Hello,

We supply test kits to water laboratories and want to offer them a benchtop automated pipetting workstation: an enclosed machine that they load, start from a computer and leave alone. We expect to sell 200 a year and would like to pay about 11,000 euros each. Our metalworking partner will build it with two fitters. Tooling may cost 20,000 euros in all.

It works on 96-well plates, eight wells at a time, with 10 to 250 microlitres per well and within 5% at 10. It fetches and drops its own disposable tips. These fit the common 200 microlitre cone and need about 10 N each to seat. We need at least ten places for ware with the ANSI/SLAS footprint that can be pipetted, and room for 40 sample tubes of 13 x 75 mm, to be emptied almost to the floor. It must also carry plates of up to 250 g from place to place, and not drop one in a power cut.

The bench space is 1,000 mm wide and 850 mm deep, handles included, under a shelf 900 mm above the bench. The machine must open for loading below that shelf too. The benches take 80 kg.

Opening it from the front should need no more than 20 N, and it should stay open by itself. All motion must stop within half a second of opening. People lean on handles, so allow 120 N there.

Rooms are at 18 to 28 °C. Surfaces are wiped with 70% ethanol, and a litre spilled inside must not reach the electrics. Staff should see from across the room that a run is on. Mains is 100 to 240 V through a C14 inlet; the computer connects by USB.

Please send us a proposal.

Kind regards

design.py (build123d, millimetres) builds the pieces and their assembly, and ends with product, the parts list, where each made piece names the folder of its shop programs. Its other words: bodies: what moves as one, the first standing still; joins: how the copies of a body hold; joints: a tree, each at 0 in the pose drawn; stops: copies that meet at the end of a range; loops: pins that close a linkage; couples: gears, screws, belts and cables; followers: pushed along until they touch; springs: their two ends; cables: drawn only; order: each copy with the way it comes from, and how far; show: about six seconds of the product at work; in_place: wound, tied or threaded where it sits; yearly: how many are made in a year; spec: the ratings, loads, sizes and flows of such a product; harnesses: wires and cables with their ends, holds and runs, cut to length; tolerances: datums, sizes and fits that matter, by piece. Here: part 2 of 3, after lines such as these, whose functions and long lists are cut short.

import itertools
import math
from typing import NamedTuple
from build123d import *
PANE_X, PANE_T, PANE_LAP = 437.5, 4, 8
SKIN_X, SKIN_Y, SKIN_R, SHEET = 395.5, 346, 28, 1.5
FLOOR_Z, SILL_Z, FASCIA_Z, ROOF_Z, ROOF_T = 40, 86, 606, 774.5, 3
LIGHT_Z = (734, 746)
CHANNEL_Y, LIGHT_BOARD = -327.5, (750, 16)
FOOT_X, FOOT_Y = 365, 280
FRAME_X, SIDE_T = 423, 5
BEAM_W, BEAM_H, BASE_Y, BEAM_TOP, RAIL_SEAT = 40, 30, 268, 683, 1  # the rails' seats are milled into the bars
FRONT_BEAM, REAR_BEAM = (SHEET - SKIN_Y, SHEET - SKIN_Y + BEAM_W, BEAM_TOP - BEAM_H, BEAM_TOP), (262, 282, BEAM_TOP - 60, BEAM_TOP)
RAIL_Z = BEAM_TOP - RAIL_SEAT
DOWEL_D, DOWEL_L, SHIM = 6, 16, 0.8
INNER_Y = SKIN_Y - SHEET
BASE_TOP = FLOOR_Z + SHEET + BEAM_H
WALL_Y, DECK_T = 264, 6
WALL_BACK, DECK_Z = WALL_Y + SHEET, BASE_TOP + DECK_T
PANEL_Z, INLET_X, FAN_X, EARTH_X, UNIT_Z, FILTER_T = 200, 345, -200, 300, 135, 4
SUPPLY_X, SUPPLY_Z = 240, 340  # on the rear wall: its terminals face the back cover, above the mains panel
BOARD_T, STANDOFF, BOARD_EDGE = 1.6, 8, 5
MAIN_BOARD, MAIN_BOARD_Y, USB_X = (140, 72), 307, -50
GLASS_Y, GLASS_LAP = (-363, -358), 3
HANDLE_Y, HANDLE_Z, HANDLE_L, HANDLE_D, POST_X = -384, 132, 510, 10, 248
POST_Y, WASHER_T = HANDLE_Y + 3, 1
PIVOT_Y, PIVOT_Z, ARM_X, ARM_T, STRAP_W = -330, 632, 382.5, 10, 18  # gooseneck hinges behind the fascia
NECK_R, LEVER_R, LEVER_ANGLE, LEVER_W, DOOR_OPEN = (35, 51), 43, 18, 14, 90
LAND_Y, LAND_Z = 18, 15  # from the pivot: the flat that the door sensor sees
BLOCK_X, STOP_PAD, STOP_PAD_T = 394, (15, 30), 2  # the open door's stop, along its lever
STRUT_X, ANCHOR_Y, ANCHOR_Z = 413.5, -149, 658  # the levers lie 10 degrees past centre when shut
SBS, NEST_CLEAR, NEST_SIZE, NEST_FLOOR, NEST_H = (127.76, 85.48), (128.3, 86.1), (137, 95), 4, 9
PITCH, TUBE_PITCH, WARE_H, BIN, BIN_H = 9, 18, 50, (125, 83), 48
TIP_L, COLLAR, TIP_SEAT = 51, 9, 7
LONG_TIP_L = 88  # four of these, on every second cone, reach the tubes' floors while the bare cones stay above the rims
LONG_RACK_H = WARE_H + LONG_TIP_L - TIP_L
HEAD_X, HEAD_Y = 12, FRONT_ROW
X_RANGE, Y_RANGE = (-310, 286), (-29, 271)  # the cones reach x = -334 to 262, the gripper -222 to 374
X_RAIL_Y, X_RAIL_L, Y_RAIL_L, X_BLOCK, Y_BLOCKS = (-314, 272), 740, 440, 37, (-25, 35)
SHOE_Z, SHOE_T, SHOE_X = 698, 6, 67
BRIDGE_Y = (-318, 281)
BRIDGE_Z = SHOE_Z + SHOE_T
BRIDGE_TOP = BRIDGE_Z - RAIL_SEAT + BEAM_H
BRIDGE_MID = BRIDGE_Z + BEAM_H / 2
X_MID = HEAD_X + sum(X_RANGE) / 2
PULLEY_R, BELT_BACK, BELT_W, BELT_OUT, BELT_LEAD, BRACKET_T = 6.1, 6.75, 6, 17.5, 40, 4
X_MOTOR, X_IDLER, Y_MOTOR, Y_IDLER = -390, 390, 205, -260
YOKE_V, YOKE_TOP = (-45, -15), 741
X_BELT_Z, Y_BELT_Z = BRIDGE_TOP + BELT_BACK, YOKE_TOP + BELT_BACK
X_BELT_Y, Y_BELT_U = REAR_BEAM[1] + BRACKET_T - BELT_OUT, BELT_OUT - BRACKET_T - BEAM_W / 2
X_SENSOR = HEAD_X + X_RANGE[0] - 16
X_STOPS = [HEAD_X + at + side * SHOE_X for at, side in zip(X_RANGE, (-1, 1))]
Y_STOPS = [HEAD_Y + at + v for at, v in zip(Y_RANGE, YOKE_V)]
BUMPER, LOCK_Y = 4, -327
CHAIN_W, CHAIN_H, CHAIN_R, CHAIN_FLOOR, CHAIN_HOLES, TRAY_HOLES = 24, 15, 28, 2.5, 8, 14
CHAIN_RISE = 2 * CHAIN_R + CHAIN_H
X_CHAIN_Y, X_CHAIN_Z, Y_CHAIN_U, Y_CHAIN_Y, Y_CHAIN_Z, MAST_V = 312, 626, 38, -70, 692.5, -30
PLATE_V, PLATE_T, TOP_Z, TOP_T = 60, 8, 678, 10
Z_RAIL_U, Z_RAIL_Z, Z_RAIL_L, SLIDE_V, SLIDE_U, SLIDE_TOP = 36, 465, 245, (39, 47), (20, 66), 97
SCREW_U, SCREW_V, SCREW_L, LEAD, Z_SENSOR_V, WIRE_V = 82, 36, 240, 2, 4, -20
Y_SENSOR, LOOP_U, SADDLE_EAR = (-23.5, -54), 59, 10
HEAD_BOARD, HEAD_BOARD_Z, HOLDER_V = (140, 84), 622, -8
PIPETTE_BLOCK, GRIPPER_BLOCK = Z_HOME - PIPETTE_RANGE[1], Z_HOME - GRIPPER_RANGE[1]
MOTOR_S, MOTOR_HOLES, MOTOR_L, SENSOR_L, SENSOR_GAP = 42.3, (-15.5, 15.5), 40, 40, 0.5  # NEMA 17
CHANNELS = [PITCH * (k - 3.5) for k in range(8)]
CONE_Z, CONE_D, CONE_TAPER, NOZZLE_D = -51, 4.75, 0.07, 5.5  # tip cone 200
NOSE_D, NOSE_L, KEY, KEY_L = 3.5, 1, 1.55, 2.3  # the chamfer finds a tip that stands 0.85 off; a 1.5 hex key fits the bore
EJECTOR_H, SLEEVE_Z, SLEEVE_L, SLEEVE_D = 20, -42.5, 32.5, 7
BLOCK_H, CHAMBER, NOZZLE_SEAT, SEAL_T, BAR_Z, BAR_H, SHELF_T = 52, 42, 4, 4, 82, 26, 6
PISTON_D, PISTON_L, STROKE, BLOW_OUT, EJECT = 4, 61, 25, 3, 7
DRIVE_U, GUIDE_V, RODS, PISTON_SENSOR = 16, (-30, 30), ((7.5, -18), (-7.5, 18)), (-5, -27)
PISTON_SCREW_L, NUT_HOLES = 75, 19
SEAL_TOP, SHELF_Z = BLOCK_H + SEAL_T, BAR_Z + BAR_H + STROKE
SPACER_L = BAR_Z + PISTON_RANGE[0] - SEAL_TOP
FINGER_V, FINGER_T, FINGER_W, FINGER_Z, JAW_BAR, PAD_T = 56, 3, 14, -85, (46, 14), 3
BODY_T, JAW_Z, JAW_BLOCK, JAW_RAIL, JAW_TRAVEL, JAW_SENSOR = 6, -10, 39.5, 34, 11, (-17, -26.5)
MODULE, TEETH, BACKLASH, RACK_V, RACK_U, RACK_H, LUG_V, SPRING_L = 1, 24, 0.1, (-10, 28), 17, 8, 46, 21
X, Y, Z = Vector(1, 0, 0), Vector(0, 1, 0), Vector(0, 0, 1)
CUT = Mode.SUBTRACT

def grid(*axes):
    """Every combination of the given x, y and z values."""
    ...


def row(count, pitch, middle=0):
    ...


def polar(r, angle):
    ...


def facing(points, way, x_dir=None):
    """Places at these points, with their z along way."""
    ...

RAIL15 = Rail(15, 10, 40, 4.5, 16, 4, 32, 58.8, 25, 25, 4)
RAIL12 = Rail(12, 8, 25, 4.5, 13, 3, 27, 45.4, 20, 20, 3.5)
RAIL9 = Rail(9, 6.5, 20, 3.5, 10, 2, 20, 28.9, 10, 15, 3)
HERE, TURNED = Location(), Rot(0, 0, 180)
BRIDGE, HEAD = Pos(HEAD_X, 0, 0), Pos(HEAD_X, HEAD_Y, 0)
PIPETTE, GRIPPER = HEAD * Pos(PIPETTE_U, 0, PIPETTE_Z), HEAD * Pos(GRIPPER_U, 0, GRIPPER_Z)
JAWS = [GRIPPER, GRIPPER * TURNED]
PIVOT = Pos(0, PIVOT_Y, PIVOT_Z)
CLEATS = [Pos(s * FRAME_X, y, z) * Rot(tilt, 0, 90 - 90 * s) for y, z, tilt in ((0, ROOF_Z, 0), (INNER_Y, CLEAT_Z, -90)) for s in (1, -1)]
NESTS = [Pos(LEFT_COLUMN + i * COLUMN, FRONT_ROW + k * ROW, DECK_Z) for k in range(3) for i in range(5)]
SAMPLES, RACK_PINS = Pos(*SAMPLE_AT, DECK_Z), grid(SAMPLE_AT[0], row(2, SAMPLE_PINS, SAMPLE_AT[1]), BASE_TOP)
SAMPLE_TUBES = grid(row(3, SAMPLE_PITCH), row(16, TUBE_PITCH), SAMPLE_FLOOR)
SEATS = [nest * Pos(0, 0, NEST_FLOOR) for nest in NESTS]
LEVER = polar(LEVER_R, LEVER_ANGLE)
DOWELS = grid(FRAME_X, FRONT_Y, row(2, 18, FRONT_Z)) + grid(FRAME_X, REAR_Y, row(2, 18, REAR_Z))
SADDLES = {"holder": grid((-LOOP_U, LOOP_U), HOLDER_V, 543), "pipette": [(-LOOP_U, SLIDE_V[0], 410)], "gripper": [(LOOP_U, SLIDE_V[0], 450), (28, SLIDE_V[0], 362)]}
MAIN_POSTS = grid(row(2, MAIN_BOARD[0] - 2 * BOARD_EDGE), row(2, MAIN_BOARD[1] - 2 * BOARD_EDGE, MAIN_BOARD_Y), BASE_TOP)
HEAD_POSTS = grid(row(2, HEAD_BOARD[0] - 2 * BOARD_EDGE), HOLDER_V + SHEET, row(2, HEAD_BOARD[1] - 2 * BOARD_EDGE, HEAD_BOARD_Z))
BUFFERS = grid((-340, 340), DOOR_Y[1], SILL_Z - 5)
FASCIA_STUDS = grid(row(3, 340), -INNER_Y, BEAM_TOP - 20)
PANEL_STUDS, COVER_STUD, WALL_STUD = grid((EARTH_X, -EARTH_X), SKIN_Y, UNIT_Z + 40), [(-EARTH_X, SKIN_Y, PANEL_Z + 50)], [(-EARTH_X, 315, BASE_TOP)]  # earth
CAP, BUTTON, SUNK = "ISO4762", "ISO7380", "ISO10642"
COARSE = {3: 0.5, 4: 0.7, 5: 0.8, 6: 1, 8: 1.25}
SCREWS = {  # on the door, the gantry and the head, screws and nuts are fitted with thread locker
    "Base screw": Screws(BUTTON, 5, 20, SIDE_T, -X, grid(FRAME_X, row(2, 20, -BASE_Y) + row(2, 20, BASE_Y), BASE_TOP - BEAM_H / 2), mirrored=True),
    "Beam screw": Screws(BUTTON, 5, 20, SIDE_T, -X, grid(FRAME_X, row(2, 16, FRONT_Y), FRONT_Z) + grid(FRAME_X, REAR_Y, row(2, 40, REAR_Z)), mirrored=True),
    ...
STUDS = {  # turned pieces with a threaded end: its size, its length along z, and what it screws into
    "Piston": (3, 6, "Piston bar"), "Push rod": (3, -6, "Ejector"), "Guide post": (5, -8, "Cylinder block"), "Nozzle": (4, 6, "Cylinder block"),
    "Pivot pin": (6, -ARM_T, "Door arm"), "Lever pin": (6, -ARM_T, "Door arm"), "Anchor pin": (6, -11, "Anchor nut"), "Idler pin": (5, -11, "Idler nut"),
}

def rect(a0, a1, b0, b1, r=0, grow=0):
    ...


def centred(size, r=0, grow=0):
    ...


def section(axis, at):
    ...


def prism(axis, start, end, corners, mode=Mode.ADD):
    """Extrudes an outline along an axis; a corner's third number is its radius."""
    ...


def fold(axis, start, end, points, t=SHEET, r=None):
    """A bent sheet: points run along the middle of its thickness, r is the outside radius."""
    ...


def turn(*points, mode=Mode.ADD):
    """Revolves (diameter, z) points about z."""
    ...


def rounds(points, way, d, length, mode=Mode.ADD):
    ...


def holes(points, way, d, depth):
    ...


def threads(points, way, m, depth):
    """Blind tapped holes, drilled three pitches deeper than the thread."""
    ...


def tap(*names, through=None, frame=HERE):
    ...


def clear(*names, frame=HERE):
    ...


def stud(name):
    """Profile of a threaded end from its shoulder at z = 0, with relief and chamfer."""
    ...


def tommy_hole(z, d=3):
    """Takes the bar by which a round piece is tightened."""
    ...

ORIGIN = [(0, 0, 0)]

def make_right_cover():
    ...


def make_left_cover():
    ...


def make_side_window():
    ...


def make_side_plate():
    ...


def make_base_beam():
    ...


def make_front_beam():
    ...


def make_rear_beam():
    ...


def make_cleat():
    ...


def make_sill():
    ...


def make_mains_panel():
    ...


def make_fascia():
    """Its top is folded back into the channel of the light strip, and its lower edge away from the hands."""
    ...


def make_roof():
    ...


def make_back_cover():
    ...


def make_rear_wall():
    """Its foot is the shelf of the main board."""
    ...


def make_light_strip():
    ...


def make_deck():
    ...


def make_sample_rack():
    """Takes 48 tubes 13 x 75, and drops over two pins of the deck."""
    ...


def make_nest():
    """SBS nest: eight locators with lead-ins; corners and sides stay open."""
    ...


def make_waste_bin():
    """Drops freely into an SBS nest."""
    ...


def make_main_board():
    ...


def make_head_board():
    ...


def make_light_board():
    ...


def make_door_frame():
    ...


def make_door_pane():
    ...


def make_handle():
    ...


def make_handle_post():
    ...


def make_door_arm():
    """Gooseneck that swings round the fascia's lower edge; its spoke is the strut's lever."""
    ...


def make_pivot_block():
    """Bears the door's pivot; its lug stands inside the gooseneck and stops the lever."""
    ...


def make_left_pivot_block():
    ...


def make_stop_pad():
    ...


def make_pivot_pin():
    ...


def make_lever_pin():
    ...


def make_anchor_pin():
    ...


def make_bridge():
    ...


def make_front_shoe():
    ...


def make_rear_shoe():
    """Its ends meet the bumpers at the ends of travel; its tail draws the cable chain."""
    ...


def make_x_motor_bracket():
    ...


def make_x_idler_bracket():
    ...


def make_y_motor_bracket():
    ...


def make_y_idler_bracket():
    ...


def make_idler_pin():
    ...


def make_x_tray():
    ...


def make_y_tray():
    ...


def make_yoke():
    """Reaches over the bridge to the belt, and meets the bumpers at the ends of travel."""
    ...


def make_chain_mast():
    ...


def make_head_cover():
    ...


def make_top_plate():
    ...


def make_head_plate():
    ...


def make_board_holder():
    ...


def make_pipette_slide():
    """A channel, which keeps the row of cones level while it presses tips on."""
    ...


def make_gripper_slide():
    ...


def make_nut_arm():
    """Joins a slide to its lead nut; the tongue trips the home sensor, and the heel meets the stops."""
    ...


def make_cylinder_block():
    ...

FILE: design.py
def make_seal_plate():
    with BuildPart() as plate:
        prism(Z, BLOCK_H, SEAL_TOP, rect(-12, 28, -38, 38, 2))
        holes(grid(0, CHANNELS, BLOCK_H), Z, PISTON_D + 0.5, SEAL_T)  # the pistons touch only their seals
        holes([(*rod, BLOCK_H) for rod in RODS], Z, PISTON_D + 0.2, SEAL_T)
        holes(grid(DRIVE_U, GUIDE_V, BLOCK_H), Z, 8.5, SEAL_T)
        clear("Seal screw")
    return plate.part


def make_nozzle():
    end = CONE_Z - NOZZLE_SEAT
    with BuildPart() as nozzle:
        turn((0, end), (NOSE_D, end), (CONE_D + CONE_TAPER * NOSE_L, end + NOSE_L), (NOZZLE_D, end + (NOZZLE_D - CONE_D) / CONE_TAPER), (NOZZLE_D, 0), *stud("Nozzle"))
        Hole(0.75)
        with BuildSketch(section(Z, end)):
            RegularPolygon(KEY / 2, 6, major_radius=False)
        extrude(amount=KEY_L, mode=CUT)
    return nozzle.part


def make_piston():
    with BuildPart() as piston:
        turn((0, -PISTON_L), (PISTON_D - 1, -PISTON_L), (PISTON_D, 1.5 - PISTON_L), (PISTON_D, 0), *stud("Piston"))
        tommy_hole(-5, 1.5)
    return piston.part


def make_piston_bar():
    with BuildPart() as bar:
        prism(Z, BAR_Z, BAR_Z + BAR_H, rect(-11, 27, -38, 38, 3))
        threads(grid(0, CHANNELS, BAR_Z), Z, 3, 7)
        holes(grid(DRIVE_U, GUIDE_V, BAR_Z), Z, 10, BAR_H)
        holes([(DRIVE_U, 0, BAR_Z)], Z, 13, BAR_H)
        tap("Piston nut screw")
    return bar.part


def make_guide_post():
    length = SHELF_Z - BLOCK_H
    with BuildPart() as post:
        turn((0, length), (7.1, length), (7.97, length - 0.4), (7.97, 0), *stud("Guide post"))
        threads([(0, 0, length)], -Z, 4, 7)
        tommy_hole(12)
    return post.part


def make_motor_shelf():
    with BuildPart() as shelf:
        prism(Z, SHELF_Z, SHELF_Z + SHELF_T, rect(-12, 38, -38, 38, 3))
        holes([(DRIVE_U, 0, SHELF_Z)], Z, 22.5, SHELF_T)
        holes([(*PISTON_SENSOR, SHELF_Z)], Z, 5, SHELF_T)
        clear("Post screw", "Piston motor screw")
    return shelf.part


def make_ejector():
    with BuildPart() as ejector:
        prism(Z, -EJECTOR_H, 0, centred((23, 78), 4))
        holes(grid(0, CHANNELS, 0), -Z, NOZZLE_D + 0.3, EJECTOR_H)
        holes(grid(0, CHANNELS, SLEEVE_Z), Z, SLEEVE_D + 0.1, SLEEVE_L)
        threads([(*rod, 0) for rod in RODS], -Z, 3, 7)
    return ejector.part


def sleeve(outside, bore, length):
    with BuildPart() as tube:
        turn((bore, 0), (outside, 0), (outside, length), (bore, length))
    return tube.part


def make_ejector_sleeve():
    return sleeve(SLEEVE_D, 6, SLEEVE_L)


def make_push_rod():
    top, groove = BAR_Z - BLOW_OUT, SEAL_TOP + SPACER_L - 0.05
    with BuildPart() as rod:
        turn((0, top), (3.4, top), (4, top - 0.3), (4, 0), *stud("Push rod"))
        turn((3.2, groove), (5, groove), (5, groove + 0.65), (3.2, groove + 0.65), mode=CUT)  # DIN 6799
        tommy_hole(top - 3, 1.5)
    return rod.part


def make_ejector_spring():
    return sleeve(5.6, 4.6, SPACER_L)


# Gripper

def make_gripper_body():
    with BuildPart() as lugs:  # spring seat and opening stop; closing stop
        prism(Z, JAW_Z - FINGER_T, 0, rect(13, 22, LUG_V, LUG_V + 5, 1))
        prism(Z, JAW_Z - FINGER_T, 0, rect(13, 22, RACK_V[0] - JAW_TRAVEL - 6, RACK_V[0] - JAW_TRAVEL, 1))
        tap("Spring guide screw", through=5)
    with BuildPart() as body:
        prism(Z, 0, BODY_T, [(-22, -54, 1), (10, -54), (22, -44), (22, 54, 1), (-22, 54), (-28, 50, 7), (-56, 50, 3), (-56, 34, 3), (-22, 34, 7)])
        with PolarLocations(0, 2):
            add(lugs.part)
        holes(ORIGIN, Z, 22.5, BODY_T)
        holes([(*JAW_SENSOR, 0)], Z, 5, BODY_T)
        clear("Gripper screw", "Jaw motor screw")
        for jaw in (HERE, TURNED):
            tap("Jaw rail screw", through=BODY_T, frame=jaw)
    return body.part


def make_finger():
    v, z = FINGER_V - FINGER_T / 2, JAW_Z - FINGER_T / 2
    with BuildPart() as finger:
        fold(X, *row(2, FINGER_W), [(JAW_BLOCK, z), (v, z), (v, FINGER_Z)], FINGER_T)
        prism(Y, FINGER_V - FINGER_T, FINGER_V, rect(*row(2, JAW_BAR[0]), FINGER_Z, FINGER_Z + JAW_BAR[1], 2))
        prism(Z, JAW_Z - FINGER_T, JAW_Z, [(-12, 29, 2), (12, 29, 2), (12, 8, 2), (22, 8, 2), (22, LUG_V, 1), (12, LUG_V), (12, 49, 1), (-12, 49, 1)])
        clear("Finger screw", "Rack screw")
    return finger.part


def make_finger_pad():
    with BuildPart() as pad:
        prism(Y, -PAD_T, 0, rect(*row(2, JAW_BAR[0]), 0, JAW_BAR[1], 2))
    return pad.part


def make_pinion():
    pitch_r, pressure = MODULE * TEETH / 2, math.radians(20)
    base_r, root_r = pitch_r * math.cos(pressure), pitch_r - 1.25 * MODULE

    def half_tooth(r):
        roll = math.acos(min(base_r / r, 1))
        return math.degrees((math.pi * MODULE / 2 - BACKLASH) / (2 * pitch_r) + math.tan(pressure) - pressure - math.tan(roll) + roll)

    radii = [root_r, base_r] + [pitch_r + MODULE * k / 3 for k in range(-1, 4)]
    with BuildPart() as pinion:
        prism(Z, 0, 7, [polar(r, 360 * k / TEETH + side * half_tooth(r)) for k in range(TEETH) for side in (-1, 1) for r in radii[::-side]])
        rounds(ORIGIN, -Z, 14, 8)
        Hole(2.5)
        holes([(0, 7, -4)], -Y, 3, 7)
    return pinion.part


def make_rack():
    line, slope, half = MODULE * TEETH / 2, math.tan(math.radians(20)), math.pi * MODULE / 4
    with BuildPart() as rack:
        with BuildSketch(section(Z, JAW_Z)):
            Polygon(*[c[:2] for c in rect(line - MODULE, line + 9, *RACK_V)], align=None)
            with Locations([(line, 4 * half * k) for k in range(-2, 8)]):
                Polygon(*[(u * MODULE, side * (half - u * MODULE * slope)) for side in (-1, 1) for u in (-1, 1.25)[::-side]], align=None, mode=CUT)
        extrude(amount=RACK_H)
        tap("Rack screw", through=RACK_H)
        holes([(RACK_U, RACK_V[1], JAW_Z + RACK_H / 2)], -Y, 5.3, RACK_V[1] + SPRING_L - LUG_V)
    return rack.part


def make_jaw_spring():
    """Keeps hold of a plate of 300 g when the motor is off."""
    return sleeve(5, 4, SPRING_L)


# Bought parts

def make_screw(s):
    with BuildPart() as screw:
        if s.standard == CAP:
            top = s.m
            rounds(ORIGIN, Z, 1.5 * s.m + 1, top)
        elif s.standard == BUTTON:
            top = 0.55 * s.m
            turn((0, 0), (1.9 * s.m, 0), (1.15 * s.m, top), (0, top))
        else:
            top = 0
            turn((0, 0), (2.24 * s.m, 0), (0, -1.12 * s.m))
        rounds(ORIGIN, -Z, s.m, s.length)
        if s.washer:
            rounds(ORIGIN, -Z, 2 * s.m + 1, s.washer)
        prism(Z, top - 0.35 * s.m, top, [polar(0.37 * s.m, 60 * k) for k in range(6)], CUT)
    return screw.part.transformed(offset=Z * s.washer)


def make_nut(m, flats, height):
    with BuildPart() as nut:
        with BuildSketch():
            RegularPolygon(flats / 2, 6, major_radius=False)
            Circle(m / 2, mode=CUT)
        extrude(amount=height)
    return nut.part


def make_clinch_nut():
    with BuildPart() as nut:
        turn((3, -0.9), (4.2, -0.9), (4.2, 0), (6.3, 0), (6.3, 1.5), (3, 1.5))
    return nut.part


def make_weld_stud():
    with BuildPart() as pin:
        turn((0, 0), (7.5, 0), (7.5, 1), (6, 1), (6, 50), (0, 50))
    return pin.part


def make_pin(d, length, way=Z):
    with BuildPart() as pin:
        rounds(ORIGIN, way, d, length)
    return pin.part


def make_clip(groove, outside, t):
    with BuildPart() as clip:
        add(sleeve(outside, groove, t))
        prism(Z, 0, t, rect(0, outside, *row(2, 0.85 * groove)), CUT)
    return clip.part


def make_dowel():
    with BuildPart() as pin:
        add(make_pin(DOWEL_D, DOWEL_L))
        chamfer(pin.edges().filter_by(GeomType.CIRCLE), 0.6)
    return pin.part


def make_o_ring(bore, cord):
    with BuildPart() as ring:
        Torus((bore + cord) / 2, cord / 2)
    return ring.part


def make_deck_seal():
    """Bonded over the gaps round the deck, it makes a tray of it, and stands proud of the sill's edge."""
    with BuildPart() as seal:
        prism(Z, DECK_Z, SILL_Z + 1.5, rect(-FRAME_X, FRAME_X, -INNER_Y, WALL_Y))
        prism(Z, DECK_Z, SILL_Z + 1.5, rect(-FRAME_X, FRAME_X, -INNER_Y, WALL_Y, 9, -3), CUT)
    return seal.part


def make_bumper():
    """Straddles a bracket's edge; its face lies on z = 0."""
    with BuildPart() as bumper:
        prism(Z, -10, 0, centred((10, 10)))
        prism(Z, -10, -BUMPER, centred((BRACKET_T, 10)), CUT)
    return bumper.part


def make_pivot_bush():
    with BuildPart() as bush:
        turn((10, -1), (18, -1), (18, 0), (12, 0), (12, 16), (10, 16))
    return bush.part


def make_foot():
    with BuildPart() as foot:
        turn((0, 0), (37, 0), (39, 2), (48, FLOOR_Z), (0, FLOOR_Z))
    return foot.part


def make_buffer():
    with BuildPart() as buffer:
        turn((0, -11.5), (4, -11.5), (4, 0), (8, 0), (8, 2), (0, 2))
    return buffer.part


def make_strut(d, length, bore=0):
    """Tube or rod of a gas spring, from its eye along z."""
    with BuildPart() as strut:
        prism(X, -3, 3, [(-6, -6, 5.9), (6, -6, 5.9), (6, 6), (3, 16), (-3, 16), (-6, 6)])
        rounds([(0, 0, 16)], Z, d, length)
        holes([(-3, 0, 0)], X, 6.1, 6)
        if bore:
            holes([(0, 0, 18)], Z, bore, length)
    return strut.part


def make_rail(size, length):
    with BuildPart() as rail:
        prism(X, *row(2, length), rail_section(size, 0))
        with Locations(grid(size.holes(length), 0, size.h)):
            CounterBoreHole(1.75, 3, size.sink)
    return rail.part


def rail_section(size, play):
    w, h = size.w / 2 + play, size.h
    half = [(w, 0), (w, 0.5 * h), (w - 1, 0.65 * h), (w, 0.8 * h), (w, h + play)]
    return half + [(-a, b) for a, b in half[::-1]]


def make_carriage(size):
    with BuildPart() as block:
        prism(Z, size.gap, size.top, centred((size.block_l, size.block_w)))
        prism(X, *row(2, size.block_l), rail_section(size, 0.03), CUT)
        holes(grid(row(2, size.along), row(2, size.across), size.top), -Z, 3, size.deep)
    return block.part


def make_motor():
    """NEMA 17 stepper: flange on z = 0, socket toward -y."""
    with BuildPart() as motor:
        prism(Z, -MOTOR_L, 0, centred((MOTOR_S, MOTOR_S)))
        chamfer(motor.edges().filter_by(Axis.Z), 4)
        rounds(ORIGIN, Z, 22, 2)
        prism(Y, -26, 0, rect(-7, 7, -MOTOR_L + 1, -MOTOR_L + 9))
        holes([(0, 0, 2)], -Z, 5.06, 32)
        holes(grid(MOTOR_HOLES, MOTOR_HOLES, 0), -Z, 3, 4.5)
    return motor.part


def make_shaft():
    with BuildPart() as shaft:
        rounds([(0, 0, -30)], Z, 5, 54)
        prism(Z, 9, 24, rect(-3, 3, 2, 3), CUT)
    return shaft.part


def make_lead_screw(length):
    with BuildPart() as screw:
        turn((0, -30), (5, -30), (5, 2.1), (8, 2.1), (8, length), (0, length))
    return screw.part


def make_lead_nut():
    with BuildPart() as nut:
        turn((8, -3.5), (22, -3.5), (22, 0), (10.2, 0), (10.2, 10), (8, 10))
        with PolarLocations(8, 4):
            Hole(1.75)
    return nut.part


def make_metering_nut():
    with BuildPart() as nut:  # the two halves, and the spring that spreads them against both flanks
        turn((8, -3.5), (25, -3.5), (25, 0), (12.7, 0), (12.7, 25), (8, 25))
        holes(grid(0, row(2, NUT_HOLES), 0), -Z, 3.5, 3.5)
    return nut.part


def make_pulley():
    with BuildPart() as pulley:
        turn((5, -11.5), (16, -11.5), (16, -3.5), (2 * PULLEY_R, -3.5), (2 * PULLEY_R, 3.5), (16, 3.5), (16, 4.5), (5, 4.5))
        holes([(0, 8, -7)], -Y, 3, 8)
    return pulley.part


def make_idler():
    with BuildPart() as idler:
        turn((6.06, -4.4), (16, -4.4), (16, -3.5), (2 * PULLEY_R, -3.5), (2 * PULLEY_R, 3.5), (16, 3.5), (16, 4.4), (6.06, 4.4))
    return idler.part


def make_belt(centres):
    with BuildPart() as belt:
        with BuildSketch(), Locations((centres / 2, 0)):
            SlotCenterToCenter(centres, 2 * BELT_BACK)
            SlotCenterToCenter(centres, 2 * PULLEY_R, mode=CUT)
        extrude(amount=BELT_W / 2, both=True)
    return belt.part


def make_belt_clamp():
    with BuildPart() as clamp:
        prism(Z, 0, 5, centred((24, 20), 1))
        prism(Z, 0, BELT_BACK - PULLEY_R, centred((24, BELT_W + 0.4)), CUT)
        holes(grid((-7, 7), row(2, 13), 0), Z, 3.4, 5)
    return clamp.part


def make_chain(lower, upper):
    """Both runs go toward -x into the bend; the fixed end's mouth is at the origin."""
    with BuildPart() as chain:  # the links, and the snap-in bars that close their outer side
        for wide, floor, mode in ((CHAIN_W, 0, Mode.ADD), (15, CHAIN_FLOOR, CUT)):
            with BuildSketch(Plane.XZ):
                with BuildLine():
                    low = Line((0, CHAIN_H / 2 - floor), (-lower, CHAIN_H / 2 - floor))
                    bend = JernArc(low @ 1, low % 1, CHAIN_R + floor, -180)
                    Line(bend @ 1, bend @ 1 + X * upper)
                trace(line_width=CHAIN_H)
            extrude(amount=wide / 2, both=True, mode=mode)
        prism(Z, 0, CHAIN_FLOOR, rect(-20, 0, *row(2, CHAIN_W)))  # end bracket
        prism(Z, CHAIN_FLOOR, CHAIN_H, rect(-30, 0, *row(2, 15)), CUT)
        prism(Z, CHAIN_FLOOR, CHAIN_H, rect(-15, 0, *row(2, CHAIN_W)), CUT)
        holes(grid(-10, row(2, TRAY_HOLES), 0), Z, 3.5, CHAIN_FLOOR)
    return chain.part


def make_chain_end():
    with BuildPart() as bracket:
        prism(Z, -3, 0, centred((20, 14)))
        holes(grid(0, row(2, CHAIN_HOLES), 0), -Z, 3, 3)
    return bracket.part


def make_tie_mount():
    with BuildPart() as mount:
        prism(Z, 0, 4, centred((12, 12)))
        prism(Y, -6, 6, rect(-2, 2, 1.2, 2.8), CUT)
    return mount.part


def make_tie_saddle():
    with BuildPart() as saddle:
        add(make_tie_mount())
        prism(Z, 0, 2, rect(4, SADDLE_EAR + 4, -5, 5, 1))
        holes([(SADDLE_EAR, 0, 0)], Z, 3.4, 2)
    return saddle.part


def make_supply():
    with BuildPart() as supply:
        prism(Y, -48.5, 48.5, [(-79.5, 0), (79.5, 0), (79.5, 20), (62.5, 20), (62.5, 30), (-79.5, 30)])
        holes(grid(row(2, 117), row(2, 77), 0), Z, 3, 3)
    return supply.part


def make_inlet():
    """IEC 60320 C14, with fuse drawer and switch."""
    with BuildPart() as inlet:
        prism(Z, 0, 3, centred((31, 51.5), 2))
        prism(Z, -24, 0, centred((27.2, 47.2), 2))
        prism(Y, -5, 5, [(-14.3, -SHEET), (-13, -8), (13, -8), (14.3, -SHEET)])
        prism(Z, -13, 3, [(-12, -21.5), (12, -21.5), (12, -10), (8, -5.5), (-8, -5.5), (-12, -10)], CUT)
        for x, y in ((-7, -15), (0, -11), (7, -15)):
            prism(Z, -13, 0, rect(x - 1, x + 1, y - 2, y + 2))
        prism(Z, 3, 3.6, centred((22, 7), 1))
        prism(Z, -1.5, 3, rect(-10.5, 10.5, 7.4, 20.6), CUT)
        holes([(0, 5.5, 1)], Y, 2.1, 17)
    return inlet.part


def make_rocker():
    with BuildPart() as rocker:
        prism(Y, -6.5, 6.5, [(-9.5, -1), (9.5, -1), (9.5, 5), (0, 4), (-9.5, 5)])
        rounds([(0, -8.4, 0)], Y, 2, 16.8)
    return rocker.part


def make_fan():
    with BuildPart() as fan:
        prism(Z, 0, 25, centred((60, 60), 4))
        Hole(28.5)
        rounds(ORIGIN, Z, 28, 24)
        with Locations((0, 0, 13)), PolarLocations(20, 7):
            Box(15, 1, 18, rotation=(40, 0, 0))
        for strut in ((58, 3), (3, 58)):
            prism(Z, 0, 3, centred(strut))
        with GridLocations(50, 50, 2, 2):
            Hole(2.15)
    return fan.part


def make_fan_filter():
    with BuildPart() as frame:
        prism(Z, 0, FILTER_T, centred((62, 62), 4))
        Hole(28.5)
        for bar in ((58, 3), (3, 58)):
            prism(Z, FILTER_T - 1, FILTER_T, centred(bar))
        with GridLocations(50, 50, 2, 2):
            Hole(2.15)
    return frame.part


# Ware on the deck

WELLS, TUBES = grid(row(12, PITCH), CHANNELS, 0), grid(row(6, TUBE_PITCH), row(4, TUBE_PITCH), 18)
FILLED = {"Tube rack-1": (SEATS[5], TUBES[16:]), "Sample rack-1": (SAMPLES, SAMPLE_TUBES[:32])}


def make_microplate():
    with BuildPart() as plate:
        prism(Z, 0, 2.41, centred(SBS, 3.2))
        prism(Z, 0, 14.35, centred((124, 82), 2))
        prism(Z, 0, 1.5, centred((120, 78), 2), CUT)
        holes([Vector(p) + Z * 3.5 for p in WELLS], Z, 6.6, 11)
    return plate.part


def make_tip_rack(height):
    with BuildPart() as rack:
        prism(Z, 0, height, centred(SBS, 3.2))
        prism(Z, 0, height - 3, centred(SBS, 3.2, -2), CUT)
        holes(WELLS, Z, 5.8, height)
    return rack.part


def make_tip(length):
    with BuildPart() as tip:
        turn((5.2, 0), (7, 0), (7, -COLLAR), (5.6, -COLLAR), (1, -length), (0.5, -length), (4.5, -10))
    return tip.part


def make_tube_rack():
    with BuildPart() as rack:
        prism(Z, 0, WARE_H, centred(SBS, 3.2))
        holes(TUBES, Z, 13.4, WARE_H)
    return rack.part


def make_tube():
    with BuildPart() as tube:
        turn((0, 0), (6, 0), (12.6, 5), (12.6, 75), (10.8, 75), (10.8, 5), (0, 5))
    return tube.part


# Assembly

PLACES = {}


def copies(name, piece, places=(HERE,), frame=HERE):
    PLACES[name] = [frame * place for place in places]
    return [place * piece for place in PLACES[name]]


def screws(name):
    return copies(name, make_screw(SCREWS[name]), SCREWS[name].places())


def upright(points):
    return [Pos(*p) for p in points]


def on_head(u, v, z):
    return HEAD_X + u, HEAD_Y + v, z


def both_sides(x, y, z, way=X):
    return facing([(x, y, z)], way) + facing([(-x, y, z)], -way)


BRACKET_Y, BRACKET_X = REAR_BEAM[1] + BRACKET_T, HEAD_X - BEAM_W / 2 - BRACKET_T
DRIVES = facing([(X_MOTOR, BRACKET_Y, X_BELT_Z)], -Y) + facing([(BRACKET_X, Y_MOTOR, Y_BELT_Z)], X, Z) + [GRIPPER * Pos(0, 0, BODY_T) * Rot(0, 180, 90)]
IDLERS = facing([(X_IDLER, BRACKET_Y, X_BELT_Z)], -Y) + facing([(BRACKET_X, Y_IDLER, Y_BELT_Z)], X, -Y)
LIFTS = [HEAD * Pos(u, SCREW_V, TOP_Z + TOP_T) * Rot(0, 180, 0) for u in (-SCREW_U, SCREW_U)] + [PIPETTE * Pos(DRIVE_U, 0, SHELF_Z + SHELF_T) * Rot(0, 180, 90)]
NUTS = [HEAD * Pos(-SCREW_U, SCREW_V, PIPETTE_BLOCK + SLIDE_TOP), HEAD * Pos(SCREW_U, SCREW_V, GRIPPER_BLOCK + SLIDE_TOP)]
EYE = Vector(0, PIVOT_Y + LEVER[0], PIVOT_Z + LEVER[1])
STRUT_WAY = (EYE - Vector(0, ANCHOR_Y, ANCHOR_Z)).normalized()
SENSORS = [  # the face of each sensor, and how far behind it the lock nut sits: door, X, Y, both Z, piston, jaws
    (PIVOT * Pos(ARM_X + ARM_T / 2, LAND_Y, LAND_Z + SENSOR_GAP), RAIL_Z - PIVOT_Z - LAND_Z - SENSOR_GAP),
    (facing([(X_SENSOR, BRIDGE_Y[1] + SENSOR_GAP, BRIDGE_MID)], Y)[0], BRACKET_Y - BRIDGE_Y[1] - SENSOR_GAP),
    (HEAD * Pos(*Y_SENSOR, 708 - SENSOR_GAP) * Rot(180, 0, 0), 708 - SENSOR_GAP - TOP_Z),
    *[(HEAD * Pos(u, Z_SENSOR_V, TOP_Z - 8 + SENSOR_GAP), TOP_T + 8 - SENSOR_GAP) for u in (-SCREW_U, SCREW_U)],
    (PIPETTE * Pos(*PISTON_SENSOR, SHELF_Z + 0.1), SHELF_T - 0.1),
    (GRIPPER * Pos(*JAW_SENSOR, JAW_Z + RACK_H + SENSOR_GAP), BODY_T - JAW_Z - RACK_H - SENSOR_GAP),
]
BUMPERS = [place for side, x, y in zip((1, -1), X_STOPS, Y_STOPS) for place in
           facing([(x, BRACKET_Y - BRACKET_T / 2, BRIDGE_Z - 1.5)], X * side) + facing([(BRACKET_X + BRACKET_T / 2, y, YOKE_TOP - 1.5)], Y * side)]
RISER = row(3, 147, 297)
WAYS = {  # rows of mounts for cable ties: what they sit on, where, the way they face, and the way the wires run
    "supply": [("Rear wall", [(160, WALL_BACK, 115)], Y, X), ("Rear wall", [(SUPPLY_X - 25, WALL_BACK, 215)], Y, Z)],
    "mains": [("Rear wall", [(SUPPLY_X + 25, WALL_BACK, 215)], Y, Z)],
    "x": [("Rear wall", grid(-44, WALL_BACK, RISER), Y, Z), ("Rear wall", grid((-125, -271), WALL_BACK, 535), Y, X), ("Rear beam", [(-353, REAR_BEAM[1], 637)], Y, Z)],
    "link": [("Rear wall", grid(-13, WALL_BACK, RISER) + [(X_MID + 48, WALL_BACK, 565)], Y, Z)],
    "door": [("Rear wall", grid(28, WALL_BACK, RISER), Y, Z), ("Rear wall", grid(row(3, 120, 225), WALL_BACK, 535), Y, X),
             ("Side plate", [(FRAME_X, 294, 635)], -X, Z), ("Side plate", grid(FRAME_X, row(5, -125, -20), 720), -X, Y)],
    "bridge": [("Bridge", grid(HEAD_X + BEAM_W / 2, (264, 145, 30), BRIDGE_MID), X, Y)],
    "head": [("Chain mast", [on_head(57, -22, 720)], X, Z), ("Top plate", [on_head(50, -48, TOP_Z)], -Z, X)],
    **{way: [(host, [on_head(*at) for at in SADDLES[way]], -Y, Z)] for way, host in zip(SADDLES, ("Board holder", "Pipette slide", "Gripper slide"))},
}
TIES = {f"{name} {k}": mount for name, rows in WAYS.items() for k, mount in enumerate([(host, at, way, along) for host, points, way, along in rows for at in points], 1)}
TIE_PLACES = [facing([at], way, along)[0] for _, at, way, along in TIES.values()]
STUCK = len(TIES) - sum(map(len, SADDLES.values()))  # the rest, which hold the flexing loops, are screwed


if __name__ == "__main__":
    assembly = Compound(children=[
        *copies("Right cover", make_right_cover()),  # Right cover
        *copies("Left cover", make_left_cover()),  # Left cover
        *copies("Side window", make_side_window(), upright(grid((PANE_X - PANE_T, -PANE_X), 0, 0))),  # Side window
        *copies("Cover insert", sleeve(5, 4, -8), [p * Pos(0, 0, -SIDE_T) for p in SCREWS["Cover screw"].places()]),  # Cover insert
        *copies("Side plate", make_side_plate(), [HERE, Pos(-2 * FRAME_X - SIDE_T, 0, 0)]),  # Side plate
        *copies("Base beam", make_base_beam(), [HERE, TURNED]),  # Base beam
        *copies("Front beam", make_front_beam()),  # Front beam
        *copies("Rear beam", make_rear_beam()),  # Rear beam
        *copies("Frame dowel", make_dowel(), [place for _, y, z in DOWELS for place in both_sides(FRAME_X + SIDE_T - DOWEL_L, y, z)]),  # Frame dowel
        *copies("Cleat", make_cleat(), CLEATS),  # Cleat
        *copies("Sill", make_sill()),  # Sill
        *copies("Mains panel", make_mains_panel()),  # Mains panel
        *copies("Fascia", make_fascia()),  # Fascia
        *copies("Fascia stud", make_weld_stud(), facing(FASCIA_STUDS, Y)),  # Fascia stud
        *copies("Fascia nut", make_nut(6, 10, 5.2), facing(FASCIA_STUDS, Y), Pos(0, BEAM_W, 0)),  # Fascia nut
        *copies("Roof", make_roof()),  # Roof
        *copies("Back cover", make_back_cover()),  # Back cover
        *copies("Rear wall", make_rear_wall()),  # Rear wall
        *copies("Wall shim", sleeve(9, 4.3, SHIM), facing(SCREWS["Wall head screw"].points, -Z)),  # Wall shim
        *copies("Light strip", make_light_strip(), [Pos(0, -SKIN_Y, LIGHT_Z[0])]),  # Light strip
        *copies("Light board", make_light_board(), facing([(0, CHANNEL_Y, LIGHT_Z[0] + 10)], -Y)),  # Light board
        *copies("Foot", make_foot(), upright(grid((-FOOT_X, FOOT_X), (-FOOT_Y, FOOT_Y), 0))),  # Foot
        *copies("Foot stud", make_pin(8, 20), PLACES["Foot"], Pos(0, 0, FLOOR_Z)),  # Foot stud
        *copies("Deck", make_deck()),  # Deck
        *copies("Deck seal", make_deck_seal()),  # Deck seal
        *copies("Rack pin", make_dowel(), upright(RACK_PINS)),  # Rack pin
        *copies("Sample rack", make_sample_rack(), [SAMPLES]),  # Sample rack
        *copies("Nest", make_nest(), NESTS),  # Nest
        *copies("Tube rack", make_tube_rack(), [SEATS[5]]),  # Tube rack
        *copies("Tube", make_tube(), [seat * p for seat, tubes in FILLED.values() for p in upright(tubes)]),  # Tube
        *copies("Tip rack", make_tip_rack(WARE_H), [SEATS[6]]),  # Tip rack
        *copies("Tip", make_tip(TIP_L), upright(WELLS[:8]), SEATS[6] * Pos(0, 0, WARE_H + COLLAR)),  # Tip
        *copies("Long tip rack", make_tip_rack(LONG_RACK_H), [SEATS[10]]),  # Long tip rack
        *copies("Long tip", make_tip(LONG_TIP_L), upright(WELLS[:8:2]), SEATS[10] * Pos(0, 0, LONG_RACK_H + COLLAR)),  # Long tip
        *copies("Microplate", make_microplate(), [SEATS[7], SEATS[9]]),  # Microplate
        *copies("Waste bin", make_waste_bin(), [SEATS[8]]),  # Waste bin
        *copies("Main board", make_main_board(), [Pos(0, MAIN_BOARD_Y, BASE_TOP + STANDOFF)]),  # Main board
        *copies("Main standoff", sleeve(4.2, 3, STANDOFF), upright(MAIN_POSTS)),  # Main standoff
        *copies("Power supply", make_supply(), facing([(SUPPLY_X, WALL_BACK, SUPPLY_Z)], Y, -Z)),  # Power supply
        *copies("Mains inlet", make_inlet(), facing([(INLET_X, SKIN_Y, UNIT_Z)], Y, -X)),  # Mains inlet
        *copies("Rocker", make_rocker(), [Pos(0, 14, 1) * Rot(0, -9, 0)], PLACES["Mains inlet"][0]),  # Rocker
        *copies("Earth stud", make_pin(4, 12), facing(PANEL_STUDS + COVER_STUD, -Y) + facing(WALL_STUD, Z)),  # Earth stud
        *copies("Earth nut", make_nut(4, 7, 3.2), [p * Pos(0, 0, SHEET + 2) for p in PLACES["Earth stud"]]),  # Earth nut
        *copies("Fan", make_fan(), facing([(FAN_X, INNER_Y, UNIT_Z)], -Y)),  # Fan
        *copies("Fan filter", make_fan_filter(), facing([(FAN_X, SKIN_Y, UNIT_Z)], Y)),  # Fan filter
        *copies("Fan nut", make_nut(4, 7, 3.2), facing(SCREWS["Fan screw"].points, -Y), Pos(0, -25, 0)),  # Fan nut
        *copies("Door frame", make_door_frame()),  # Door frame
        *copies("Door pane", make_door_pane()),  # Door pane
        *copies("Door insert", sleeve(5, 4, -8), facing(SCREWS["Door screw"].points, Y)),  # Door insert
        *copies("Handle", make_handle(), [Pos(0, HANDLE_Y, HANDLE_Z)]),  # Handle
        *copies("Handle post", make_handle_post(), facing(SCREWS["Handle screw"].points, Y)),  # Handle post
        *copies("Handle spacer", sleeve(8, 4.3, GLASS_Y[1] - GLASS_Y[0]), facing(grid((-POST_X, POST_X), GLASS_Y[0], HANDLE_Z), Y)),  # Handle spacer
        *copies("Handle washer", sleeve(15, 4.3, WASHER_T), facing(grid((-POST_X, POST_X), GLASS_Y[0], HANDLE_Z), -Y) + facing(grid((-POST_X, POST_X), GLASS_Y[1], HANDLE_Z), Y)),  # Handle washer
        *copies("Door buffer", make_buffer(), facing(BUFFERS, Y)),  # Door buffer
        *copies("Door arm", make_door_arm(), [HERE, Pos(-2 * ARM_X - ARM_T, 0, 0)], PIVOT),  # Door arm
        *copies("Pivot block", make_pivot_block(), [PIVOT]),  # Pivot block
        *copies("Left pivot block", make_left_pivot_block(), [PIVOT]),  # Left pivot block
        *copies("Pivot bush", make_pivot_bush(), both_sides(BLOCK_X, PIVOT_Y, PIVOT_Z)),  # Pivot bush
        *copies("Stop pad", make_stop_pad(), upright(grid(row(2, -2 * ARM_X - ARM_T), 0, -LEVER_W / 2 - STOP_PAD_T)), PIVOT * Rot(LEVER_ANGLE - DOOR_OPEN, 0, 0)),  # Stop pad
        *copies("Pivot pin", make_pivot_pin(), both_sides(ARM_X + ARM_T, PIVOT_Y, PIVOT_Z)),  # Pivot pin
        *copies("Lever pin", make_lever_pin(), both_sides(ARM_X + ARM_T, EYE.Y, EYE.Z)),  # Lever pin
        *copies("Anchor pin", make_anchor_pin(), both_sides(FRAME_X, ANCHOR_Y, ANCHOR_Z, -X)),  # Anchor pin
        *copies("Anchor nut", make_nut(6, 10, 5.2), both_sides(FRAME_X + SIDE_T, ANCHOR_Y, ANCHOR_Z)),  # Anchor nut
        *copies("Lever clip", make_clip(5, 11, 0.7), both_sides(STRUT_X + 3.2, EYE.Y, EYE.Z)),  # Lever clip
        *copies("Anchor clip", make_clip(5, 11, 0.7), both_sides(STRUT_X - 3.2, ANCHOR_Y, ANCHOR_Z, -X)),  # Anchor clip
        *copies("Strut tube", make_strut(15, 90, 6.06), facing(grid((STRUT_X, -STRUT_X), ANCHOR_Y, ANCHOR_Z), STRUT_WAY)),  # Strut tube
        *copies("Strut rod", make_strut(6, 88), facing(grid((STRUT_X, -STRUT_X), EYE.Y, EYE.Z), -STRUT_WAY)),  # Strut rod
        *copies("X rail", make_rail(RAIL15, X_RAIL_L), upright(grid(X_MID, X_RAIL_Y, RAIL_Z))),  # X rail
        *copies("X carriage", make_carriage(RAIL15), upright(grid((-X_BLOCK, X_BLOCK), X_RAIL_Y, RAIL_Z)), BRIDGE),  # X carriage
        *copies("X motor bracket", make_x_motor_bracket()),  # X motor bracket
        *copies("X idler bracket", make_x_idler_bracket()),  # X idler bracket
        *copies("Bumper", make_bumper(), BUMPERS),  # Bumper
        *copies("X belt", make_belt(X_IDLER - X_MOTOR), [Pos(0, 0, BELT_OUT)], DRIVES[0]),  # X belt
        *copies("X tray", make_x_tray()),  # X tray
        *copies("X chain", make_chain(166, 166 + HEAD_X - X_MID), [Pos(X_MID, X_CHAIN_Y, X_CHAIN_Z)]),  # X chain
        *copies("Bridge", make_bridge(), [BRIDGE]),  # Bridge
        *copies("Front shoe", make_front_shoe(), [BRIDGE]),  # Front shoe
        *copies("Rear shoe", make_rear_shoe(), [BRIDGE]),  # Rear shoe

        *copies("Y rail", make_rail(RAIL15, Y_RAIL_L), facing([(0, sum(Y_RANGE + Y_BLOCKS) / 2, BRIDGE_Z)], -Z, Y), HEAD),  # Y rail
        *copies("Y carriage", make_carriage(RAIL15), facing(grid(0, Y_BLOCKS, BRIDGE_Z), -Z, Y), HEAD),  # Y carriage
        *copies("Y motor bracket", make_y_motor_bracket(), [BRIDGE]),  # Y motor bracket
        *copies("Y idler bracket", make_y_idler_bracket(), [BRIDGE]),  # Y idler bracket
        *copies("Y belt", make_belt(Y_MOTOR - Y_IDLER), [Pos(0, 0, BELT_OUT) * TURNED], IDLERS[1]),  # Y belt
        *copies("Y tray", make_y_tray(), [BRIDGE]),  # Y tray
        *copies("Y chain", make_chain(161, 161 + HEAD_Y + MAST_V - Y_CHAIN_Y), facing([(Y_CHAIN_U, Y_CHAIN_Y, Y_CHAIN_Z)], Z, Y), BRIDGE),  # Y chain
        *copies("Chain nut", make_clinch_nut(), [p * Pos(0, 0, -CHAIN_FLOOR - SHEET) * Rot(180, 0, 0) for a in "XY" for p in SCREWS[f"{a} chain screw"].places()]),  # Chain nut
        *copies("Chain end", make_chain_end(), [BRIDGE * Pos(-10, X_CHAIN_Y, SHOE_Z), HEAD * Pos(Y_CHAIN_U, MAST_V - 10, Y_CHAIN_Z + CHAIN_RISE + 1) * Rot(0, 0, 90)]),  # Chain end
        *copies("Motor", make_motor(), DRIVES),  # Motor
        *copies("Motor shaft", make_shaft(), DRIVES[:2] + [DRIVES[2] * Rot(0, 0, -90)]),  # Motor shaft
        *copies("Pulley", make_pulley(), [p * Pos(0, 0, BELT_OUT) for p in DRIVES[:2]]),  # Pulley
        *copies("Set screw", make_pin(3, 5, -Z), [p * Pos(0, 7, z) * Rot(-90, 0, 0) for p, z in ((DRIVES[0], BELT_OUT - 7), (DRIVES[1], BELT_OUT - 7), (GRIPPER, JAW_Z - 3.5))]),  # Set screw
        *copies("Idler", make_idler(), [p * Pos(0, 0, BELT_OUT) for p in IDLERS]),  # Idler
        *copies("Idler pin", make_idler_pin(), [p * Pos(0, 0, BRACKET_T) for p in IDLERS]),  # Idler pin
        *copies("Idler clip", make_clip(5, 11, 0.7), [p * Pos(0, 0, BELT_OUT + 4.5) for p in IDLERS]),  # Idler clip
        *copies("Idler nut", make_nut(5, 8, 4.7), [p * Rot(180, 0, 0) for p in IDLERS]),  # Idler nut
        *copies("Belt clamp", make_belt_clamp(), [BRIDGE * Pos(0, X_BELT_Y, BRIDGE_TOP), HEAD * Pos(Y_BELT_U, sum(YOKE_V) / 2, YOKE_TOP) * Rot(0, 0, 90)]),  # Belt clamp
        *copies("Yoke", make_yoke(), [HEAD]),  # Yoke
        *copies("Chain mast", make_chain_mast(), [HEAD]),  # Chain mast
        *copies("Top plate", make_top_plate(), [HEAD]),  # Top plate
        *copies("Head plate", make_head_plate(), [HEAD]),  # Head plate
        *copies("Head cover", make_head_cover(), [HEAD]),  # Head cover
        *copies("Board holder", make_board_holder(), [HEAD]),  # Board holder
        *copies("Head standoff", sleeve(4.2, 3, STANDOFF), facing(HEAD_POSTS, -Y), HEAD),  # Head standoff
        *copies("Head board", make_head_board(), facing([(0, HOLDER_V + SHEET - STANDOFF, HEAD_BOARD_Z)], -Y), HEAD),  # Head board
        *copies("Z rail", make_rail(RAIL12, Z_RAIL_L), facing(grid((-Z_RAIL_U, Z_RAIL_U), PLATE_V, Z_RAIL_Z), -Y, Z), HEAD),  # Z rail
        *copies("Z carriage", make_carriage(RAIL12), facing([(-Z_RAIL_U, PLATE_V, PIPETTE_BLOCK), (Z_RAIL_U, PLATE_V, GRIPPER_BLOCK)], -Y, Z), HEAD),  # Z carriage
        *copies("Z motor", make_motor(), LIFTS[:2]),  # Z motor
        *copies("Z lead screw", make_lead_screw(SCREW_L), LIFTS[:2]),  # Z lead screw
        *copies("Lead nut", make_lead_nut(), NUTS),  # Lead nut
        *copies("Nut arm", make_nut_arm(), [Pos(0, 0, PIPETTE_BLOCK + SLIDE_TOP + PLATE_T) * Rot(0, 180, 0), Pos(0, 0, GRIPPER_BLOCK + SLIDE_TOP)], HEAD),  # Nut arm
        *copies("Pipette slide", make_pipette_slide(), [HEAD]),  # Pipette slide
        *copies("Gripper slide", make_gripper_slide(), [HEAD]),  # Gripper slide
        *copies("Sensor", make_pin(5, SENSOR_L), [face for face, _ in SENSORS]),  # Sensor
        *copies("Sensor nut", make_nut(5, 8, 2.5), [face * Pos(0, 0, back) for face, back in SENSORS]),  # Sensor nut
        *copies("Cylinder block", make_cylinder_block(), [PIPETTE]),  # Cylinder block
        *copies("Nozzle", make_nozzle(), upright(grid(0, CHANNELS, NOZZLE_SEAT)), PIPETTE),  # Nozzle
        *copies("Nozzle seal", make_o_ring(3, 1), PLACES["Nozzle"], Pos(0, 0, 0.75)),  # Nozzle seal
        *copies("O-ring", make_o_ring(3.8, 1.5), upright(grid(0, CHANNELS, BLOCK_H - 0.8)), PIPETTE),  # O-ring
        *copies("Seal plate", make_seal_plate(), [PIPETTE]),  # Seal plate
        *copies("Guide post", make_guide_post(), upright(grid(DRIVE_U, GUIDE_V, BLOCK_H)), PIPETTE),  # Guide post
        *copies("Stop spacer", sleeve(12, 8.2, SPACER_L), PLACES["Guide post"], Pos(0, 0, SEAL_T)),  # Stop spacer
        *copies("Motor shelf", make_motor_shelf(), [PIPETTE]),  # Motor shelf
        *copies("Piston motor", make_motor(), LIFTS[2:]),  # Piston motor
        *copies("Piston lead screw", make_lead_screw(PISTON_SCREW_L), LIFTS[2:]),  # Piston lead screw
        *copies("Piston bar", make_piston_bar(), [PIPETTE]),  # Piston bar
        *copies("Metering nut", make_metering_nut(), [PIPETTE * Pos(DRIVE_U, 0, BAR_Z)]),  # Metering nut
        *copies("Guide bush", sleeve(10, 8, 12), upright(grid(DRIVE_U, GUIDE_V, (BAR_Z + 0.5, BAR_Z + BAR_H - 12.5))), PIPETTE),  # Guide bush
        *copies("Piston", make_piston(), upright(grid(0, CHANNELS, BAR_Z)), PIPETTE),  # Piston
        *copies("Ejector", make_ejector(), [PIPETTE]),  # Ejector
        *copies("Ejector sleeve", make_ejector_sleeve(), upright(grid(0, CHANNELS, SLEEVE_Z)), PIPETTE),  # Ejector sleeve
        *copies("Push rod", make_push_rod(), upright(RODS), PIPETTE),  # Push rod
        *copies("Ejector spring", make_ejector_spring(), PLACES["Push rod"], Pos(0, 0, SEAL_TOP)),  # Ejector spring
        *copies("Rod clip", make_clip(3.2, 7, 0.6), PLACES["Push rod"], Pos(0, 0, SEAL_TOP + SPACER_L)),  # Rod clip
        *copies("Gripper body", make_gripper_body(), [GRIPPER]),  # Gripper body
        *copies("Pinion", make_pinion(), [GRIPPER * Pos(0, 0, JAW_Z + 0.5)]),  # Pinion
        *copies("Jaw rail", make_rail(RAIL9, 40), [jaw * Pos(0, JAW_RAIL, 0) * Rot(180, 0, 90) for jaw in JAWS]),  # Jaw rail
        *copies("Jaw carriage", make_carriage(RAIL9), [jaw * Pos(0, JAW_BLOCK, 0) * Rot(180, 0, 90) for jaw in JAWS]),  # Jaw carriage
        *copies("Rack", make_rack(), JAWS),  # Rack
        *copies("Finger", make_finger(), JAWS),  # Finger
        *copies("Finger pad", make_finger_pad(), [jaw * Pos(0, FINGER_V - FINGER_T, FINGER_Z) for jaw in JAWS]),  # Finger pad
        *copies("Jaw spring", make_jaw_spring(), [jaw * Pos(RACK_U, LUG_V, JAW_Z + RACK_H / 2) * Rot(90, 0, 0) for jaw in JAWS]),  # Jaw spring
        *copies("Tie mount", make_tie_mount(), TIE_PLACES[:STUCK]),  # Tie mount
        *copies("Tie saddle", make_tie_saddle(), TIE_PLACES[STUCK:]),  # Tie saddle
        *copies("Saddle nut", make_clinch_nut(), facing(SCREWS["Holder saddle screw"].points, Y), HEAD),  # Saddle nut
        *screws("Base screw"),  # Base screw
        *screws("Beam screw"),  # Beam screw
        *screws("Cleat screw"),  # Cleat screw
        *screws("Cover screw"),  # Cover screw
        *screws("Roof screw"),  # Roof screw
        *screws("Back screw"),  # Back screw
        *screws("Sill screw"),  # Sill screw
        *screws("Deck screw"),  # Deck screw
        *screws("Nest screw"),  # Nest screw
        *screws("Wall foot screw"),  # Wall foot screw
        *screws("Wall head screw"),  # Wall head screw
        *screws("Supply screw"),  # Supply screw
        *screws("Fan screw"),  # Fan screw
        *screws("Main board screw"),  # Main board screw
        *screws("Pivot screw"),  # Pivot screw
        *screws("Door screw"),  # Door screw
        *screws("Handle screw"),  # Handle screw
        *screws("X rail screw"),  # X rail screw
        *screws("X block screw"),  # X block screw
        *screws("Shoe screw"),  # Shoe screw
        *screws("X bracket screw"),  # X bracket screw
        *screws("X tray screw"),  # X tray screw
        *screws("X chain screw"),  # X chain screw
        *screws("X chain end screw"),  # X chain end screw
        *screws("X lock screw"),  # X lock screw
        *screws("X motor screw"),  # X motor screw
        *screws("X clamp screw"),  # X clamp screw
        *screws("Y rail screw"),  # Y rail screw
        *screws("Y bracket screw"),  # Y bracket screw
        *screws("Y tray screw"),  # Y tray screw
        *screws("Y chain screw"),  # Y chain screw
        *screws("Y chain end screw"),  # Y chain end screw
        *screws("Y lock screw"),  # Y lock screw
        *screws("Y motor screw"),  # Y motor screw
        *screws("Y clamp screw"),  # Y clamp screw
        *screws("Y block screw"),  # Y block screw
        *screws("Yoke screw"),  # Yoke screw
        *screws("Mast screw"),  # Mast screw
        *screws("Head plate screw"),  # Head plate screw
        *screws("Head cover screw"),  # Head cover screw
        *screws("Holder screw"),  # Holder screw
        *screws("Head board screw"),  # Head board screw
        *screws("Z rail screw"),  # Z rail screw
        *screws("Z stop screw"),  # Z stop screw
        *screws("Holder saddle screw"),  # Holder saddle screw
        *screws("Slide saddle screw"),  # Slide saddle screw
        *screws("Z motor screw"),  # Z motor screw
        *screws("Pipette block screw"),  # Pipette block screw
        *screws("Gripper block screw"),  # Gripper block screw
        *screws("Pipette arm screw"),  # Pipette arm screw
        *screws("Gripper arm screw"),  # Gripper arm screw
        *screws("Pipette nut screw"),  # Pipette nut screw
        *screws("Gripper nut screw"),  # Gripper nut screw
        *screws("Pipette screw"),  # Pipette screw
        *screws("Seal screw"),  # Seal screw
        *screws("Post screw"),  # Post screw
        *screws("Piston motor screw"),  # Piston motor screw
        *screws("Piston nut screw"),  # Piston nut screw
        *screws("Gripper screw"),  # Gripper screw
        *screws("Jaw motor screw"),  # Jaw motor screw
        *screws("Jaw rail screw"),  # Jaw rail screw
        *screws("Spring guide screw"),  # Spring guide screw
        *screws("Finger screw"),  # Finger screw
        *screws("Rack screw"),  # Rack screw
    ])


# Product

def named(*names):
    """Copies by their own names, or all copies of a piece by its name."""
    return [copy for name in names for copy in ([f"{name}-{k + 1}" for k in range(len(PLACES[name]))] if name in PLACES else [name])]


def some(name, first, last):
    return [f"{name}-{k}" for k in range(first, last + 1)]


def place(copy):
    name, _, number = copy.rpartition("-")
    return PLACES[name][int(number) - 1] if name in PLACES else HERE


def point(copy, *local):
    return (place(copy) * Pos(*local)).position


def axis(copy, local=Z):
    return point(copy, *local) - point(copy, 0, 0, 0)


def planned_threads(name):
    """A piece's own threaded end, or the tapped holes that take those of others."""
    if name in STUDS:
        return threaded(ORIGIN, Z * STUDS[name][1], STUDS[name][0], True)
    seats = [(place(f"{name}-1").inverse() * place(copy), m, length) for other, (m, length, host) in STUDS.items() if host == name
             for copy in named(other)[::len(named(name))]]
    return [thread for seat, m, length in seats for thread in threaded([seat.position], seat.z_axis.direction * length, m)]


def made(material, finish, *names):
    return {name: {"folder": name.lower().replace(" ", "_"), "material": material, "finish": finish, "threads": planned_threads(name)} for name in names}


def unit(name, material, finish, grams, **more):
    return {"bought": name, "material": material, "finish": finish, "grams": grams, **more}


def threaded(points, way, d, male=False, pitch=None):
    return [{"male": male, "d": d, "pitch": pitch or COARSE[d], "from": p, "to": Vector(p) + way} for p in points]


def screw_unit(s):
    if not s.washer:
        return {"bought": f"{s.standard} M{s.m}x{s.length}"}
    name = f"{'socket cap' if s.standard == CAP else 'button head'} screw M{s.m} x {s.length} with captive washer, {s.washer} thick"
    return unit(name, "zinc steel", "zinc steel", round(0.3 + 0.07 * s.length, 1), threads=threaded(ORIGIN, -Z * (s.length - s.washer), s.m, True))


def rail_unit(size, length, grams):
    return unit(f"miniature profile rail {size.w}, {length} long", "bearing steel", "ground steel", grams)


def carriage_unit(size, grams):
    return unit(f"ball carriage for miniature profile rail {size.w}", "bearing steel", "ground steel", grams, threads=threaded(grid(row(2, size.along), row(2, size.across), size.top), -Z * size.deep, 3))


def joined(names, to, how):
    """Joins each copy to its share of the others."""
    a, b = named(names), named(*to)
    return [[copy, b[k * len(b) // len(a)], how] for k, copy in enumerate(a)]


def put(names, *path):
    return [{"put": named(*names.split(", ")), **({"path": path} if path else {})}]


def fit(*names, way=Z, travel=None, then=()):
    """Copies that come in along their own axis, one step for each direction; then: the rest of the way out."""
    steps = {}
    for copy in named(*names):
        name = copy.rpartition("-")[0]
        out = tuple(round(v, 6) for v in axis(copy, way))
        first = Vector(out) * (travel or (SCREWS[name].length + 2 if name in SCREWS else 15))
        steps.setdefault((name, out), {"put": [], "path": [first, *then]})["put"].append(copy)
    return list(steps.values())


def group(name, steps, *path):
    return [{"group": name, "steps": steps}] + put("@" + name, *path)
